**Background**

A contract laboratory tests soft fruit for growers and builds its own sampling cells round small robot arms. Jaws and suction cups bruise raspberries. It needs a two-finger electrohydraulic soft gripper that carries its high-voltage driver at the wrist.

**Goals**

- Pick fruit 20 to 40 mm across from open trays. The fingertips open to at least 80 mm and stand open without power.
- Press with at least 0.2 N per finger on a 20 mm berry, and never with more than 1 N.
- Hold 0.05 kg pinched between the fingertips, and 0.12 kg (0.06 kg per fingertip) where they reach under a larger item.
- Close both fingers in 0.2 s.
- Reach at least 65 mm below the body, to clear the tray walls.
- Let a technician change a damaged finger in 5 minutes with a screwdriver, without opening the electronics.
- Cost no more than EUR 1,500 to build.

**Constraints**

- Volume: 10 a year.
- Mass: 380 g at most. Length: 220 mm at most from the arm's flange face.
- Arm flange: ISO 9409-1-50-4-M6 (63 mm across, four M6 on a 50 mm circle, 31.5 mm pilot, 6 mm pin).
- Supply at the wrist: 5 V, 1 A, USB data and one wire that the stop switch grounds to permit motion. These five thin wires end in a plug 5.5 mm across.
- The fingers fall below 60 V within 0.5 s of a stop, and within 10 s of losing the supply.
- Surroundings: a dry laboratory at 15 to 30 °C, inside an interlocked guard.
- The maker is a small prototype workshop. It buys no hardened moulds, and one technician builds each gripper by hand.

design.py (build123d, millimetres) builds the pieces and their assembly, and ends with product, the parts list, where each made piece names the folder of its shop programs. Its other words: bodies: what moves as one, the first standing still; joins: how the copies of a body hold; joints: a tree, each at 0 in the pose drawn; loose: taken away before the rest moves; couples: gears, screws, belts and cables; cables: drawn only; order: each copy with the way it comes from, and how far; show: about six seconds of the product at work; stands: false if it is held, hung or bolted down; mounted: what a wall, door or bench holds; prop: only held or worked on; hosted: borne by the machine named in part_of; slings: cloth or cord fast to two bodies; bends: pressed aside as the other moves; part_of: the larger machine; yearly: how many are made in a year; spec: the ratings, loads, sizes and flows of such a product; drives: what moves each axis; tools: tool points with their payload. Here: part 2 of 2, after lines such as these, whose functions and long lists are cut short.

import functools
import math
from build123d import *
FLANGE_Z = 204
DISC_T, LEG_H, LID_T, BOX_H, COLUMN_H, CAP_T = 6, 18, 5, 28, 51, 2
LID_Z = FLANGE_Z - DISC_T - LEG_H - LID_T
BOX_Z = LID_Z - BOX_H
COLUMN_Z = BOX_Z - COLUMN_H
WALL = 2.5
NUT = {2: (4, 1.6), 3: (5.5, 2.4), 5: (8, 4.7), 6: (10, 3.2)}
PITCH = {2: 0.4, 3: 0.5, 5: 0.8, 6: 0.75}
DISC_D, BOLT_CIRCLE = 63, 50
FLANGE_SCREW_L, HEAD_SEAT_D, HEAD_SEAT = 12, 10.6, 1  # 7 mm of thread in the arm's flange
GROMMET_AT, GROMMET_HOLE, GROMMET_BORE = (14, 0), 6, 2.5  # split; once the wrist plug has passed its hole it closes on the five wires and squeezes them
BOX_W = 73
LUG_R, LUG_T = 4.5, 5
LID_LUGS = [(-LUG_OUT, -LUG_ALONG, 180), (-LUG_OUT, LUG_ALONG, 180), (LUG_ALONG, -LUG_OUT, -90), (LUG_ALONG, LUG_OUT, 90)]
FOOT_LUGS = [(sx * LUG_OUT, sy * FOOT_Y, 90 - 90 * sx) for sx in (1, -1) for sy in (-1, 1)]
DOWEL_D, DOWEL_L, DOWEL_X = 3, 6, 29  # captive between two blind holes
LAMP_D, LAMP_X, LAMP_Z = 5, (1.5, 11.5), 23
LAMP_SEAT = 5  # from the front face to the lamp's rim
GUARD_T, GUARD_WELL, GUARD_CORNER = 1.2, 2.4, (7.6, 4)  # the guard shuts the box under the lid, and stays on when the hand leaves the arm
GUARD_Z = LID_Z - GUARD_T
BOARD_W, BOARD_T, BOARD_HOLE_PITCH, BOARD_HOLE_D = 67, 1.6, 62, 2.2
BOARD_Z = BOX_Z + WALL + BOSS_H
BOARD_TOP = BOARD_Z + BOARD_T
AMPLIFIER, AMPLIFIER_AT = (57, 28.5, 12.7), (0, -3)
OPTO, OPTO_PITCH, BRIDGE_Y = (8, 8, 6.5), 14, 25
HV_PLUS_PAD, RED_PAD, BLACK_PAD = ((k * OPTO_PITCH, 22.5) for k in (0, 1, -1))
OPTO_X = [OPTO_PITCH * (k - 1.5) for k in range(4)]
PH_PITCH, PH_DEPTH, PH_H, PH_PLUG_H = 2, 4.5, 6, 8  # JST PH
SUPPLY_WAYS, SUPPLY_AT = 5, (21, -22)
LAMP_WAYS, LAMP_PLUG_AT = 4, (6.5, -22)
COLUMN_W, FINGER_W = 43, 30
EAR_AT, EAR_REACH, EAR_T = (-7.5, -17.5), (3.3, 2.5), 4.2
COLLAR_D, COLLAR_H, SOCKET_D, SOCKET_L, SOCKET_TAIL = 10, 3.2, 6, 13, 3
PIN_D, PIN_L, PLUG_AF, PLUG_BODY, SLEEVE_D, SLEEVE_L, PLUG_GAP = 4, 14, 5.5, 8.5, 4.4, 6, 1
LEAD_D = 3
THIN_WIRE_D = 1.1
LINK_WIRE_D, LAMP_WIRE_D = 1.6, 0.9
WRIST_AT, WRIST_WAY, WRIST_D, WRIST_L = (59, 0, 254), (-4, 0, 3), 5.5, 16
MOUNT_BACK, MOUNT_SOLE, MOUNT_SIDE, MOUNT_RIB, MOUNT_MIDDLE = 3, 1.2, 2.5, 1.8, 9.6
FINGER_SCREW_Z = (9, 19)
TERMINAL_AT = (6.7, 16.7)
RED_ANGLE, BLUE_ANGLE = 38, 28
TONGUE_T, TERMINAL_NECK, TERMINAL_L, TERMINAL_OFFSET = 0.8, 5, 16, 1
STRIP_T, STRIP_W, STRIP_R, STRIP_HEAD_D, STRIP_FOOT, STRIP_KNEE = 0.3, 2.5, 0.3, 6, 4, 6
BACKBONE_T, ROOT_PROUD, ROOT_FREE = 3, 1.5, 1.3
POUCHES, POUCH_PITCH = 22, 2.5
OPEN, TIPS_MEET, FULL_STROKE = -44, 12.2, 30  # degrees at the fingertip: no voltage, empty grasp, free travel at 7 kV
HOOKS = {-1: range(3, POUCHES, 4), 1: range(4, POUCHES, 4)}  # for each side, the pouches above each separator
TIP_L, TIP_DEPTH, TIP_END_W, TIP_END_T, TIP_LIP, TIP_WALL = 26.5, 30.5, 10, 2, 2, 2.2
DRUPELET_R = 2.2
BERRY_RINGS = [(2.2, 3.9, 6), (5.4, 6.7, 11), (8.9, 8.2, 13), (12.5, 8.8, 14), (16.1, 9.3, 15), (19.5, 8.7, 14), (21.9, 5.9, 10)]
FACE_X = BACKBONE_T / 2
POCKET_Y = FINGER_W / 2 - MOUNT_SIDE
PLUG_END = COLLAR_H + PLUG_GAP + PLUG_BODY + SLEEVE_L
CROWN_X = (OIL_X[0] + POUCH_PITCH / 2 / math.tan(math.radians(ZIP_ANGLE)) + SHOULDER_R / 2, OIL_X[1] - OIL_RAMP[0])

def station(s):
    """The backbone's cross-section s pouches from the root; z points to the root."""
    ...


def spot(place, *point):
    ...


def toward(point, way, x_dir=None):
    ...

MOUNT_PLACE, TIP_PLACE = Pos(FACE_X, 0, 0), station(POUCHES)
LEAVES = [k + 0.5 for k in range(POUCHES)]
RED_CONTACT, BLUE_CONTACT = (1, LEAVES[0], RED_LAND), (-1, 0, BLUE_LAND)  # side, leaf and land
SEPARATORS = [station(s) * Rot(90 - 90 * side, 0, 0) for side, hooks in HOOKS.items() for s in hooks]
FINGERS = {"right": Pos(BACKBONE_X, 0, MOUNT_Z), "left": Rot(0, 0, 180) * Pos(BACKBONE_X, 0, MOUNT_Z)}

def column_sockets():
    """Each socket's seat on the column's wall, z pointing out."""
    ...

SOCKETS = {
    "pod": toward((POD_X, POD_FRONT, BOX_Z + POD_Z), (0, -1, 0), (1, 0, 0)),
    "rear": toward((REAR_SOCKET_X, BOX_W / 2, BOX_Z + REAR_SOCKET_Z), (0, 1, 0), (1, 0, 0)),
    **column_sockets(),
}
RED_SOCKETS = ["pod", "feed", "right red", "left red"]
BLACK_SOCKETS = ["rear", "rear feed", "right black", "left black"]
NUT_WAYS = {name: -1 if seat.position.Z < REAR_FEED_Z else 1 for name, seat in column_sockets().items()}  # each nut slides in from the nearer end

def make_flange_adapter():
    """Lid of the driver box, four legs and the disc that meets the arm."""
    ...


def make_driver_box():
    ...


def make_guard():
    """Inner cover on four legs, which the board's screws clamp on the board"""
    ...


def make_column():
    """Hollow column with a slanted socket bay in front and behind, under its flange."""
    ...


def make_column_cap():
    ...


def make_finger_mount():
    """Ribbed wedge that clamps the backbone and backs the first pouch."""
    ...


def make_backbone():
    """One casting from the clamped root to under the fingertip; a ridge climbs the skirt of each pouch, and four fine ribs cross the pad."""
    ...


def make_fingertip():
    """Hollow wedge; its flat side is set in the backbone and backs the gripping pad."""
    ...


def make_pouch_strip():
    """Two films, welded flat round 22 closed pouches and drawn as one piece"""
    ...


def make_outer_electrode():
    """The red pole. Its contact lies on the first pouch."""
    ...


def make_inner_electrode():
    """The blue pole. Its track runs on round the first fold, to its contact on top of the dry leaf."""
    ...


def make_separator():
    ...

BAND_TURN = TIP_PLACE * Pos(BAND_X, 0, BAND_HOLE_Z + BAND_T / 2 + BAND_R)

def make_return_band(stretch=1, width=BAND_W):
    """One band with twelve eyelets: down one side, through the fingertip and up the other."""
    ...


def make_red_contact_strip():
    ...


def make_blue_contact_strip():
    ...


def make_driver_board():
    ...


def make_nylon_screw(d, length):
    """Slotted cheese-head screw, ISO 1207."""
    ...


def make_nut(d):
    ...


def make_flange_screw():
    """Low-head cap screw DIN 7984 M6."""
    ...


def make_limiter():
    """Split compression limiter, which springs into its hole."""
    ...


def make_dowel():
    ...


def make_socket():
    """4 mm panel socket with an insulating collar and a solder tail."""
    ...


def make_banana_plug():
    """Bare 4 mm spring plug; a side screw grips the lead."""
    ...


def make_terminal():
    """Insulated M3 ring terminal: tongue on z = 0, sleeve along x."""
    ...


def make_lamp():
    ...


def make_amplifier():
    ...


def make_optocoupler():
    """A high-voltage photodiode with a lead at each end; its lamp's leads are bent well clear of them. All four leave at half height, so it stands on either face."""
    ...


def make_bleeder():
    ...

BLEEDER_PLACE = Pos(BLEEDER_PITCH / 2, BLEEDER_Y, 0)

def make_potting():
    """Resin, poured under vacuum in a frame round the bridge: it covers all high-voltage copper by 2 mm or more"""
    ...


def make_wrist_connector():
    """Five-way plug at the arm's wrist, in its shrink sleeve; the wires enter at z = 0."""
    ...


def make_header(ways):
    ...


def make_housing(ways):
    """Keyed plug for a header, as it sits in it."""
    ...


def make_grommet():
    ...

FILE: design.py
def make_raspberry():
    with BuildPart() as berry:
        with BuildSketch(Plane.XZ):
            Polygon((0, 1), *[(r, z) for z, r, _ in BERRY_RINGS], (0, 19), align=None)
        revolve(axis=Axis.Z)
        for ring, (z, radius, count) in enumerate(BERRY_RINGS):
            with Locations((0, 0, z)):
                with PolarLocations(radius, count, 7 + 13 * ring):
                    Sphere(DRUPELET_R)
    return berry.part


# Where the copies sit

MOUNTS = [finger * MOUNT_PLACE for finger in FINGERS.values()]
BOARD_HOLES = [place.position for place in GridLocations(BOARD_HOLE_PITCH, BOARD_HOLE_PITCH, 2, 2)]
EARS = [Rot(0, 0, turn) * Pos(*EAR_AT) for turn in (0, 180)]
FLIP = Rot(180, 0, 0)
TERMINAL_SCREWS = [mount * toward((TERMINAL_AT[0], side * FINGER_W / 2, TERMINAL_AT[1]), (0, side, 0), (0, 0, 1)) for mount in MOUNTS for side in (1, -1)]
FINGER_SCREWS = [mount * toward((MOUNT_BACK, 0, z), (1, 0, 0), (0, 0, 1)) for mount in MOUNTS for z in FINGER_SCREW_Z]
LAMPS = [toward((x, LAMP_SEAT + 1 - BOX_W / 2, BOX_Z + LAMP_Z), (0, -1, 0), (1, 0, 0)) for x in LAMP_X]
PLUGGED = RED_SOCKETS + BLACK_SOCKETS
WRIST = toward(WRIST_AT, WRIST_WAY, (0, 1, 0))


def terminal_place(mount, side, angle):
    way = (math.cos(math.radians(angle)), 0, math.sin(math.radians(angle)))
    return mount * toward((TERMINAL_AT[0], side * (POCKET_Y - STRIP_T), TERMINAL_AT[1]), (0, -side, 0), way)


RED_TERMINALS = [terminal_place(mount, 1, RED_ANGLE) for mount in MOUNTS]
BLUE_TERMINALS = [terminal_place(mount, -1, BLUE_ANGLE) for mount in MOUNTS]

if __name__ == "__main__":
    mount, backbone, tip, band = make_finger_mount(), make_backbone(), make_fingertip(), make_return_band()
    pouch_strip, outer_electrode, inner_electrode, separator = make_pouch_strip(), make_outer_electrode(), make_inner_electrode(), make_separator()
    red_strip, blue_strip, terminal = make_red_contact_strip(), make_blue_contact_strip(), make_terminal()
    socket, plug, lamp, opto = make_socket(), make_banana_plug(), make_lamp(), make_optocoupler()
    screw_m5, screw_m3, board_screw, cap_screw = make_nylon_screw(5, 16), make_nylon_screw(3, 8), make_nylon_screw(2, 30), make_nylon_screw(2, 10)
    nut_m2, nut_m3, nut_m5, socket_nut = make_nut(2), make_nut(3), make_nut(5), make_nut(6)
    flange_screw, limiter, dowel = make_flange_screw(), make_limiter(), make_dowel()
    assembly = Compound(children=[
        Pos(0, 0, LID_Z) * make_flange_adapter(),  # Flange adapter-1
        Pos(0, 0, BOX_Z) * make_driver_box(),  # Driver box-1
        Pos(0, 0, LID_Z) * make_guard(),  # Guard-1
        Pos(0, 0, COLUMN_Z) * make_column(),  # Column-1
        Pos(0, 0, COLUMN_Z - CAP_T) * make_column_cap(),  # Column cap-1
        Pos(0, 0, BOARD_Z) * make_driver_board(),  # Driver board-1
        Pos(*AMPLIFIER_AT, BOARD_TOP) * make_amplifier(),  # Amplifier-1
        *[Pos(x, BRIDGE_Y, BOARD_TOP) * opto for x in OPTO_X],  # Optocoupler
        Pos(0, 0, BOARD_TOP) * BLEEDER_PLACE * make_bleeder(),  # Bleeder-1
        Pos(0, 0, BOARD_Z) * make_potting(),  # Potting-1
        Pos(*SUPPLY_AT, BOARD_TOP) * make_header(SUPPLY_WAYS),  # Supply header-1
        Pos(*SUPPLY_AT, BOARD_TOP) * make_housing(SUPPLY_WAYS),  # Supply plug-1
        Pos(*LAMP_PLUG_AT, BOARD_TOP) * make_header(LAMP_WAYS),  # Lamp header-1
        Pos(*LAMP_PLUG_AT, BOARD_TOP) * make_housing(LAMP_WAYS),  # Lamp plug-1
        LAMPS[0] * lamp,  # Red lamp-1
        LAMPS[1] * lamp,  # Amber lamp-1
        Pos(*GROMMET_AT, GUARD_Z) * make_grommet(),  # Grommet-1
        WRIST * make_wrist_connector(),  # Wrist connector-1
        *[SOCKETS[name] * socket for name in RED_SOCKETS],  # Red socket
        *[SOCKETS[name] * socket for name in BLACK_SOCKETS],  # Black socket
        *[SOCKETS[name] * Pos(0, 0, -WALL) * FLIP * socket_nut for name in PLUGGED],  # Socket nut
        *[SOCKETS[name] * Pos(0, 0, COLLAR_H + PLUG_GAP) * plug for name in PLUGGED],  # Banana plug
        *[Pos(0, 0, FLANGE_Z - DISC_T + HEAD_SEAT) * place * FLIP * flange_screw for place in PolarLocations(BOLT_CIRCLE / 2, 4)],  # Flange screw
        *[Pos(0, 0, FLANGE_Z - DISC_T + HEAD_SEAT) * place * limiter for place in PolarLocations(BOLT_CIRCLE / 2, 4)],  # Limiter
        *[Pos(x, 0, BOX_Z - DOWEL_L / 2) * dowel for x in (-DOWEL_X, DOWEL_X)],  # Dowel
        *[Pos(x, y, LID_Z + LID_T) * screw_m5 for x, y, _ in LID_LUGS],  # Screw M5
        *[Pos(x, y, LID_Z - LUG_T) * Rot(0, 0, angle + 90) * FLIP * nut_m5 for x, y, angle in LID_LUGS],  # Nut M5
        *[Pos(x, y, BOX_Z - LUG_T) * FLIP * screw_m5 for x, y, _ in FOOT_LUGS],  # Screw M5
        *[Pos(x, y, BOX_Z + LUG_T) * Rot(0, 0, angle + 90) * nut_m5 for x, y, angle in FOOT_LUGS],  # Nut M5
        *[place * screw_m5 for place in FINGER_SCREWS],  # Screw M5
        *[place * Pos(0, 0, -MOUNT_BACK - BACKBONE_T - WALL) * FLIP * nut_m5 for place in FINGER_SCREWS],  # Nut M5
        *[Pos(p.X, p.Y, LID_Z - GUARD_WELL) * board_screw for p in BOARD_HOLES],  # Board screw
        *[Pos(p.X, p.Y, BOX_Z) * FLIP * nut_m2 for p in BOARD_HOLES],  # Nut M2
        *[ear * Pos(0, 0, COLUMN_Z - CAP_T) * FLIP * cap_screw for ear in EARS],  # Cap screw
        *[ear * Pos(0, 0, COLUMN_Z + EAR_T) * Rot(0, 0, 90) * nut_m2 for ear in EARS],  # Nut M2
        *[place * mount for place in MOUNTS],  # Finger mount
        *[finger * station(RED_CONTACT[1]) * red_strip for finger in FINGERS.values()],  # Red contact strip
        *[finger * station(BLUE_CONTACT[1]) * blue_strip for finger in FINGERS.values()],  # Blue contact strip
        *[place * terminal for place in RED_TERMINALS],  # Red terminal
        *[place * terminal for place in BLUE_TERMINALS],  # Blue terminal
        *[place * screw_m3 for place in TERMINAL_SCREWS],  # Terminal screw
        *[place * Pos(0, 0, -MOUNT_SIDE - STRIP_T - TONGUE_T) * FLIP * nut_m3 for place in TERMINAL_SCREWS],  # Nut M3
        *[finger * backbone for finger in FINGERS.values()],  # Backbone
        *[finger * pouch_strip for finger in FINGERS.values()],  # Pouch strip
        *[finger * outer_electrode for finger in FINGERS.values()],  # Outer electrode
        *[finger * inner_electrode for finger in FINGERS.values()],  # Inner electrode
        *[finger * place * separator for finger in FINGERS.values() for place in SEPARATORS],  # Separator
        *[finger * TIP_PLACE * tip for finger in FINGERS.values()],  # Fingertip
        *[finger * BAND_TURN * band for finger in FINGERS.values()],  # Return band
        Location() * make_raspberry(),  # Raspberry-1
    ])


def copies(name, *numbers):
    return [f"{name}-{n}" for n in numbers]


def xyz(vector):
    return [round(v, 3) for v in vector]


def way(place, *direction):
    return xyz(spot(place, *(direction or (0, 0, 1))) - place.position)


def put(names, come_from, travel):
    return {"put": [names] if isinstance(names, str) else names, "from": list(come_from), "travel": travel}


ABOVE, BELOW = (0, 0, 1), (0, 0, -1)
bodies, joins, joints, couples, drives, slings, bends, order = {"frame": []}, [], [], [], [], [], [], []

# A finger is one axis, which bends evenly on one voltage. A hinge at half its length gives the fingertip's path,
# and the middle of the stack, with the separators, turns half as far
# At 7 kV it presses 0.69 N at the pad when wide open (peak), 0.25 N on the berry (rated) and nothing at full stroke, the band's pull taken off.
# The band gives the way back. On this amplifier both fingers close in 0.2 s; one takes 50 ms on unlimited current.
PAD_ARM = (POUCHES * POUCH_PITCH / 2 + TIP_L) / 1000
RATED_N, PEAK_N, CLOSING_S = 0.25, 0.69, 0.2
STACK_PIVOT, STACK_SHARE = 4, 0.5

for f, (side, finger) in enumerate(FINGERS.items()):
    n = f + 1
    outward, across = way(finger, 1, 0, 0), way(finger, 0, 1, 0)
    spine, film, red_ink, blue_ink, elastic, fingertip, holder = (f"{name}-{n}" for name in ("Backbone", "Pouch strip", "Outer electrode", "Inner electrode", "Return band", "Fingertip", "Finger mount"))
    sheets = copies("Separator", *range(f * len(SEPARATORS) + 1, n * len(SEPARATORS) + 1))
    stack, end, axis = f"{side} stack", f"{side} tip", f"{side} finger"
    bodies.update({stack: [spine, film, red_ink, blue_ink, elastic, *sheets], end: [fingertip]})
    joins += [[red_ink, film, "glue"], [blue_ink, film, "glue"], ["Column-1", spine, "press"], *[[spine, held, "overmould"] for held in (film, fingertip, *sheets)]]
    for name, moves, s, share in ((f"{side} middle", stack, STACK_PIVOT, STACK_SHARE), (axis, end, POUCHES / 2, 1)):
        joints.append({"name": name, "type": "hinge", "on": "frame", "moves": moves, "at": xyz((finger * station(s)).position), "axis": across, "range": [share * OPEN, share * FULL_STROKE], "flexes": spine})
    couples.append({"follows": f"{side} middle", "drive": axis, "ratio": STACK_SHARE, "between": [spine, fingertip]})
    drives.append({"joint": axis, "by": [holder, spine], "rated": round(RATED_N * PAD_ARM, 4), "peak": round(PEAK_N * PAD_ARM, 4), "speed": (FULL_STROKE - OPEN) / CLOSING_S})
    slings += [[soft, "frame", end] for soft in (film, red_ink, blue_ink, elastic)]
    bends.append([sheets[0], holder])
    order.append({"group": f"{side} stack", "steps": [
        put(film, ABOVE, 10), {"put": [red_ink], "in_place": "wound"}, {"put": [blue_ink], "in_place": "wound"},
        put(sheets[:len(HOOKS[-1])], way(finger, 0, -1, 0), 32), put(sheets[len(HOOKS[-1]):], across, 32),
        put(fingertip, way(finger * TIP_PLACE, 0, 0, -1), 15), {"put": [spine], "in_place": "poured"}]})
    red, blue = 2 * f + 1, 2 * f + 2
    order.append({"group": f"{side} mount", "steps": [
        put(holder, ABOVE, 10),
        {"put": [f"Red contact strip-{n}"], "path": [way(finger, 0.4, 0, 0), [0, 0, 30]]}, put(f"Blue contact strip-{n}", ABOVE, 30),
        put([f"Red terminal-{n}", f"Blue terminal-{n}"], outward, 30),
        put(copies("Nut M3", red, blue), ABOVE, 20),
        put(f"Terminal screw-{red}", across, 15), put(f"Terminal screw-{blue}", way(finger, 0, -1, 0), 15)]})
    order.append({"group": f"{side} finger", "steps": [
        put(f"@{side} stack", outward, 10), put(f"@{side} mount", ABOVE, 30), {"put": [elastic], "in_place": "threaded"}]})
    # Conductive adhesive sticks each strip's foot to the inked film
    joins += [[f"{colour} contact strip-{n}", film, "glue"] for colour in ("Red", "Blue")]

SOCKET_COPIES = dict(zip(PLUGGED, copies("Red socket", 1, 2, 3, 4) + copies("Black socket", 1, 2, 3, 4)))


def socket_steps(names):
    steps = []
    for name in names:
        seat = SOCKETS[name]
        steps += [put(f"Socket nut-{PLUGGED.index(name) + 1}", (0, 0, NUT_WAYS[name]), 35), put(SOCKET_COPIES[name], way(seat), 20)]
    return steps


ON_BOARD = ["Amplifier-1", *copies("Optocoupler", 1, 2, 3, 4), "Bleeder-1", "Supply header-1", "Lamp header-1"]
order += [
    {"group": "board", "steps": [put("Driver board-1", ABOVE, 10), put(ON_BOARD, ABOVE, 20), {"put": ["Potting-1"], "in_place": "poured"}]},
    {"group": "guard", "steps": [put("Guard-1", ABOVE, 10), put("Grommet-1", ABOVE, 10)]},
    {"group": "box", "steps": [
        put("Driver box-1", ABOVE, 10), {"put": ["Socket nut-1"], "path": [[-20, 0, 0], [0, 0, 25]]}, put(SOCKET_COPIES["pod"], (0, -1, 0), 20), put("@board", ABOVE, 40),
        {"put": ["Socket nut-5"], "path": [[0, -4, 0], [0, 0, 20]]}, put(SOCKET_COPIES["rear"], (0, 1, 0), 20),
        {"put": ["Red lamp-1", "Amber lamp-1"], "path": [[0, 9, 0], [0, 0, 20]]}, put(["Lamp plug-1", "Supply plug-1"], ABOVE, 30),
        put("@guard", ABOVE, 30), put(copies("Board screw", 1, 2, 3, 4), ABOVE, 40), put(copies("Nut M2", 1, 2, 3, 4), BELOW, 10)]},
    {"group": "hand", "steps": [
        put("Column-1", ABOVE, 10), *[{"put": [f"Nut M5-{n}"], "path": [[0, 0, 11], [-7 * side, 0, 0], [0, 0, 35]]} for n, side in ((10, 1), (12, -1))],
        *socket_steps(column_sockets()), put(copies("Nut M5", 9, 11), BELOW, 15), put("Column cap-1", BELOW, 10),
        put("Nut M2-5", (0, -1, 0), 15), put("Nut M2-6", (0, 1, 0), 15), put(copies("Cap screw", 1, 2), BELOW, 15),
        put(copies("Dowel", 1, 2), ABOVE, 10), put("@box", ABOVE, 20),
        put(copies("Nut M5", 5, 6), (1, 0, 0), 15), put(copies("Nut M5", 7, 8), (-1, 0, 0), 15), put(copies("Screw M5", 5, 6, 7, 8), BELOW, 20),
        put("@right finger", (1, 0, 0), 30), put(copies("Screw M5", 9, 10), (1, 0, 0), 45),
        put("@left finger", (-1, 0, 0), 30), put(copies("Screw M5", 11, 12), (-1, 0, 0), 45)]},
    # The adapter stays on the arm. The hand is shut and tested on the bench, and hangs from it by four screws, its lead passed up through the lid.
    put("Flange adapter-1", BELOW, 10), put(copies("Limiter", 1, 2, 3, 4), ABOVE, 10),
    *[{"put": [f"Flange screw-{n + 1}"], "path": [[0, 0, -FLANGE_SCREW_L - 2], way(place, 30, 0, 0)]} for n, place in enumerate(PolarLocations(BOLT_CIRCLE / 2, 4))],
    put("@hand", BELOW, 30), put(copies("Nut M5", 1, 2, 3, 4), BELOW, 6), put(copies("Screw M5", 1, 2, 3, 4), ABOVE, 25),
    *[put(f"Banana plug-{n + 1}", way(SOCKETS[name]), 20) for n, name in enumerate(PLUGGED)],
    put("Wrist connector-1", (1, 0, 0), 10), put("Raspberry-1", (0, -1, 0), 40),
]
joins += [[part, "Driver board-1", "solder"] for part in ON_BOARD]
joins += [["Potting-1", "Driver board-1", "glue"], *[[sleeve, "Flange adapter-1", "press"] for sleeve in copies("Limiter", 1, 2, 3, 4)]]
# The plugs hold by their spring contacts and pull out by hand
joins += [[f"{kind} plug-1", f"{kind} header-1", "press"] for kind in ("Supply", "Lamp")]
joins += [[f"Banana plug-{n + 1}", SOCKET_COPIES[name], "press"] for n, name in enumerate(PLUGGED)]
joins += [[f"{colour} lamp-1", "Driver box-1", "glue"] for colour in ("Red", "Amber")]

# Rails
#   +5 V, 1 A from the arm's wrist: red and black wires to J1; controller, USB bridge (white and green wires), lamps, the bridge's two low-side lamps of 50 mA.
#   Switched +5 V, on while the kill switch at the operator's desk grounds the grey wire: red lamp, the bridge's two high-side lamps and the amplifier's feed.
#   Amplifier's feed, 0.85 A: a step-down stage sets it. A comparator cuts it at 7.2 kV by a transistor of its own, whatever the controller does.
#   4 to 7 kV, 0.5 mA from the amplifier: flying lead to the potted bridge of four optocouplers, which reverses the polarity. Each blocks until it is lit.
#   The 100 Mohm bleeder on this rail is the top of the divider that controller and comparator read, 2.32 V at 7 kV.
# Both fingers hang in parallel on the bridge: red sockets, red terminals and outer electrodes; black sockets, blue terminals and inner electrodes.
# The fingers' capacitance, the only position sensor, is the charge through the shunt under the bridge over the divider's voltage. There is no brake, encoder or fan.


def cable(d, finish, start, between, end):
    """start and end are places whose z points along the wire that leaves them."""
    points = [start.position, *map(Vector, between), end.position]
    ways = [Vector(way(start)), *[((b - a).normalized() + (c - b).normalized()).normalized() for a, b, c in zip(points, points[1:], points[2:])], -Vector(way(end))]
    return {"d": d, "finish": finish, "through": [["frame", xyz(p), xyz(w)] for p, w in zip(points, ways)]}


def plug_end(name):
    return SOCKETS[name] * Pos(0, 0, PLUG_END - 1)


def tail(name):
    return SOCKETS[name] * Pos(0, 0, -SOCKET_L - SOCKET_TAIL) * FLIP


def sleeve_end(terminal):
    return terminal * toward((TERMINAL_L - 1, 0, TERMINAL_OFFSET), (1, 0, 0))


def link_wire(finish, a, b):
    a, b = tail(a).position, tail(b).position
    return cable(LINK_WIRE_D, finish, toward(a, b - a), [], toward(b, a - b))


def header_pin(at, ways, n):
    return Pos(at[0] + PH_PITCH * (n - (ways - 1) / 2), at[1], BOARD_TOP + PH_PLUG_H)


WHITE = "#f2f0ea rubber"
cables = [
    cable(LEAD_D, WHITE, plug_end("pod"), [(43.5, -42, 164), (37, -57, 155), (27, -53, 144)], plug_end("feed")),
    cable(LEAD_D, WHITE, plug_end("rear"), [(-29, 71, 165), (-44, 73, 150), (-42, 60, 133), (-28, 49, 124.5)], plug_end("rear feed")),
    cable(LEAD_D, WHITE, plug_end("right red"), [(53, 0, 133), (68, -2.5, 129), (77.5, 8.5, 128.5), (71.5, 21, 130.5), (55, 20.5, 127.5)], sleeve_end(RED_TERMINALS[0])),
    cable(LEAD_D, WHITE, plug_end("left red"), [(-52, 0.5, 135.5), (-66.5, 0.5, 137.5), (-74, -10.5, 140), (-68, -22, 137.5), (-55, -21, 127.5)], sleeve_end(RED_TERMINALS[1])),
    cable(LEAD_D, WHITE, plug_end("right black"), [(31, -49, 106.5), (49, -51, 102), (64, -39, 103), (67, -23, 111.5), (57, -12.5, 119)], sleeve_end(BLUE_TERMINALS[0])),
    cable(LEAD_D, WHITE, plug_end("left black"), [(-30, 50, 107), (-45, 50, 105), (-57, 39, 107), (-60, 25, 114), (-53, 13, 119)], sleeve_end(BLUE_TERMINALS[1])),
    # 10 kV wire inside the column and the box
    link_wire("red rubber", "feed", "right red"), link_wire("red rubber", "feed", "left red"),
    link_wire("black rubber", "rear feed", "right black"), link_wire("black rubber", "rear feed", "left black"),
    cable(LINK_WIRE_D, "red rubber", Pos(*RED_PAD, BOARD_TOP), [(*RED_PAD, 161.6), (20, 23, 167), (38, 22.5, 167)], tail("pod")),
    cable(LINK_WIRE_D, "black rubber", Pos(*BLACK_PAD, BOARD_TOP), [(*BLACK_PAD, 161.6), (-11, 17.5, 169), (-13.5, 11.5, 170), (-20, 13, 169)], tail("rear")),
    cable(LINK_WIRE_D, "red rubber", toward((0, AMPLIFIER_AT[1] + AMPLIFIER[1] / 2, BOARD_TOP + 11.5), (0, 1, 0)), [(0, 17.5, 166.1), (*HV_PLUS_PAD, 161.1)], Pos(*HV_PLUS_PAD, BOARD_TOP)),
    *[cable(LAMP_WIRE_D, f"{('red', 'black')[n % 2]} plastic", header_pin(LAMP_PLUG_AT, LAMP_WAYS, n), [], LAMPS[n // 2] * Pos((-1.25, 1.25)[n % 2], 0, -4) * FLIP) for n in range(LAMP_WAYS)],
]
SUPPLY_WIRES = [
    ("red", [(32, 194), (45, 207), (65, 217), (75, 229), (71, 243)]),
    ("black", [(33, 191), (54, 197), (71, 208), (77, 223), (73, 241)]),
    ("white", [(33, 193), (53, 199.5), (74, 210), (80, 224), (75, 241)]),
    ("green", [(36, 188.5), (56, 194), (72, 203), (79, 220), (76, 239)]),
    ("grey", [(34, 192.5), (53, 201), (68, 210), (77, 223), (74, 242)]),
]
for n, (colour, loop) in enumerate(SUPPLY_WIRES):
    dx, dy = (THIN_WIRE_D * f(2 * math.pi * (n + 0.5) / SUPPLY_WAYS) for f in (lambda a: -math.cos(a), math.sin))
    x, y, lane = GROMMET_AT[0] + dx, GROMMET_AT[1] + dy, 1.2 * (n - 2)
    pin = header_pin(SUPPLY_AT, SUPPLY_WAYS, n)
    # A loop lies on the amplifier, so that the guard lifts 70 mm with the plug still in
    service_loop = [(pin.position.X - 1, -19, 168.3), (10, lane - 14, 168.6), (-9, lane - 14, 168.4), (lane - 16, -7, 168.4), (-9, -lane, 168.4), (x - 5, -lane, 168.4)]
    inside = [*service_loop, (x, y, 173), (x, y, 178), (x + 0.3, y, 182), (x + 6, -lane, 187.5)]
    cables.append(cable(THIN_WIRE_D, f"{colour} plastic", pin, [*inside, *[(px, -lane, pz) for px, pz in loop]], WRIST * Pos(dy, dx, 0) * FLIP))


def made(name, material, finish, **more):
    return {name: {"folder": name.lower().replace(" ", "_"), "material": material, "finish": finish, **more}}


def thread(male, d, start, end):
    return [{"male": male, "d": d, "pitch": PITCH[d], "from": [0, 0, start], "to": [0, 0, end]}]


def nylon_screw(d, length):
    return {"bought": f"nylon cheese-head screw ISO 1207 M{d}x{length}", "material": "PA6", "finish": "white plastic", "threads": thread(True, d, 0, -length)}


def nylon_nut(d):
    return {"bought": f"nylon hexagon nut M{d}", "material": "PA6", "finish": "white plastic", "threads": thread(False, d, 0, NUT[d][1])}


def panel_socket(colour):
    return {"bought": f"4 mm panel socket, {colour}, M6 x 0.75", "material": "brass C360", "finish": f"{colour} plastic", "grams": 2, "threads": thread(True, 6, 0, -SOCKET_L)}


def in_first_pouch(finger, x):
    return xyz(spot(finger * station(LEAVES[0]), x, 0, 0))


def both_fingers(angle):
    return {drive["joint"]: angle for drive in drives}


PRINTED, CAST = "#3a3a3c plastic", "#e4e6ea rubber"
product = {
    "name": "Two-finger electrohydraulic soft gripper",
    "yearly": 10,
    "pieces": {
        **made("Flange adapter", "PETG", PRINTED), **made("Driver box", "PETG", PRINTED), **made("Column", "PETG", PRINTED),
        **made("Guard", "PETG", PRINTED), **made("Column cap", "PETG", PRINTED), **made("Finger mount", "PETG", PRINTED),
        **made("Backbone", "silicone", CAST), **made("Fingertip", "silicone", CAST),
        **made("Return band", "TPE", "white rubber", set=True),
        **made("Pouch strip", "PET", "clear", flexible=True, set=True),

        **made("Outer electrode", "PET", "black plastic", flexible=True), **made("Inner electrode", "PET", "black plastic", flexible=True),
        **made("Separator", "PET", "clear", flexible=True),
        **made("Red contact strip", "copper", "copper"), **made("Blue contact strip", "copper", "copper"),
        **made("Driver board", "FR4", "green plastic"),
        "Amplifier": {"bought": "potted high-voltage amplifier module, 5 V to 10 kV, 5 W", "material": "epoxy", "finish": "black plastic", "grams": 45},
        "Optocoupler": {"bought": "high-voltage optocoupler 10 kV, 0.5 mA", "material": "epoxy", "finish": "white plastic", "grams": 1},
        "Bleeder": {"bought": "thick-film high-voltage resistor 100 Mohm 1%, 10 kV, 1 W", "material": "ceramic", "finish": "blue plastic", "grams": 0.6},
        "Potting": {"bought": "two-part polyurethane potting resin, 20 kV/mm", "material": "polyurethane resin", "finish": "#d8c8a0 plastic", "grams": 11},
        "Supply header": {"bought": "JST PH header, 5 ways, 2 A", "material": "PA6", "finish": "white plastic", "grams": 0.3},
        "Supply plug": {"bought": "JST PH housing, 5 ways, 2 A", "material": "PA6", "finish": "white plastic", "grams": 0.3},
        "Lamp header": {"bought": "JST PH header, 4 ways, 2 A", "material": "PA6", "finish": "white plastic", "grams": 0.2},
        "Lamp plug": {"bought": "JST PH housing, 4 ways, 2 A", "material": "PA6", "finish": "white plastic", "grams": 0.2},
        "Red lamp": {"bought": "LED 5", "finish": "#f0407a plastic"},
        "Amber lamp": {"bought": "LED 5", "finish": "#ffb020 plastic"},
        "Wrist connector": {"bought": "inline plug, 5 ways, 2 A", "material": "PA6", "finish": "black plastic", "grams": 1},
        "Grommet": {"bought": "split rubber strain-relief grommet for a 6 mm hole", "material": "rubber", "finish": "black rubber"},
        "Red socket": panel_socket("red"),
        "Black socket": panel_socket("black"),
        "Socket nut": {"bought": "thin brass nut M6 x 0.75", "material": "brass C360", "finish": "nickel", "threads": thread(False, 6, 0, NUT[6][1])},
        "Banana plug": {"bought": "bare 4 mm banana plug", "material": "brass C360", "finish": "nickel", "grams": 2.5},
        "Red terminal": {"bought": "insulated crimp ring terminal M3, red", "material": "copper", "finish": "#e0404a plastic", "grams": 0.6},
        "Blue terminal": {"bought": "insulated crimp ring terminal M3, blue", "material": "copper", "finish": "#2a72c8 plastic", "grams": 0.7},
        "Screw M5": nylon_screw(5, 16), "Terminal screw": nylon_screw(3, 8), "Board screw": nylon_screw(2, 30), "Cap screw": nylon_screw(2, 10),
        "Nut M5": nylon_nut(5), "Nut M3": nylon_nut(3), "Nut M2": nylon_nut(2),
        "Flange screw": {"bought": f"low-head cap screw DIN 7984 M6x{FLANGE_SCREW_L}", "material": "stainless steel 304", "finish": "stainless steel", "hosted": True, "threads": [{"male": True, "d": 6, "pitch": 1, "from": [0, 0, 0], "to": [0, 0, -FLANGE_SCREW_L]}]},
        "Limiter": {"bought": "split compression limiter for M6, 6.4 x 9 x 5", "material": "stainless steel 304", "finish": "stainless steel"},
        "Dowel": {"bought": "ISO2338 3x6"},
        "Raspberry": {"bought": "raspberry", "material": "fruit", "finish": "#d0202c plastic", "grams": 4, "prop": True},
    },
    "bodies": {**bodies, "berry": ["Raspberry-1"]},
    "joins": joins,
    "joints": [*joints, {"name": "berry", "type": "slide", "on": "frame", "moves": "berry", "at": [0, 0, 0], "axis": [0, 1, 0], "range": [0, 45], "loose": True}],
    "couples": couples,
    "drives": drives,
    "bends": bends,
    "slings": slings,
    # The rated load lies on the fingertips where they curl in under it; pinched between the pads, 0.05 kg in all holds by friction
    "tools": [{"on": f"Fingertip-{f + 1}", "at": xyz(spot(finger * TIP_PLACE, -FACE_X, 0, 1 - TIP_L)), "payload_kg": 0.06} for f, finger in enumerate(FINGERS.values())],
    "cables": cables,
    "order": order,
    "show": [
        {"move": both_fingers(OPEN), "seconds": 1},
        {"move": {"berry": 45}, "seconds": 0.7},
        {"move": both_fingers(TIPS_MEET), "seconds": 1},
        {"move": both_fingers(OPEN), "seconds": 1},
        {"move": {"berry": 0}, "seconds": 0.7},
        {"move": both_fingers(0), "seconds": 1},
        {"light": True, "seconds": 0.6},
    ],
    "stands": False,
    "part_of": "robot arm",
    "mounted": ["Flange adapter-1", "Wrist connector-1", *copies("Flange screw", 1, 2, 3, 4)],
    # All 44 pouches are full of oil and sealed; in each it only moves from the zipped half to the bare one.
    "spec": {"grams": 340, "volts": 5, "watts": 5, "mates": [["Flange adapter-1", "PCD 50"]],
             "flows": [{"of": "silicone oil", "bar": 0.16, "in": in_first_pouch(finger, CROWN_X[0]), "out": in_first_pouch(finger, CROWN_X[1]), "bore": 1} for finger in FINGERS.values()]},
}
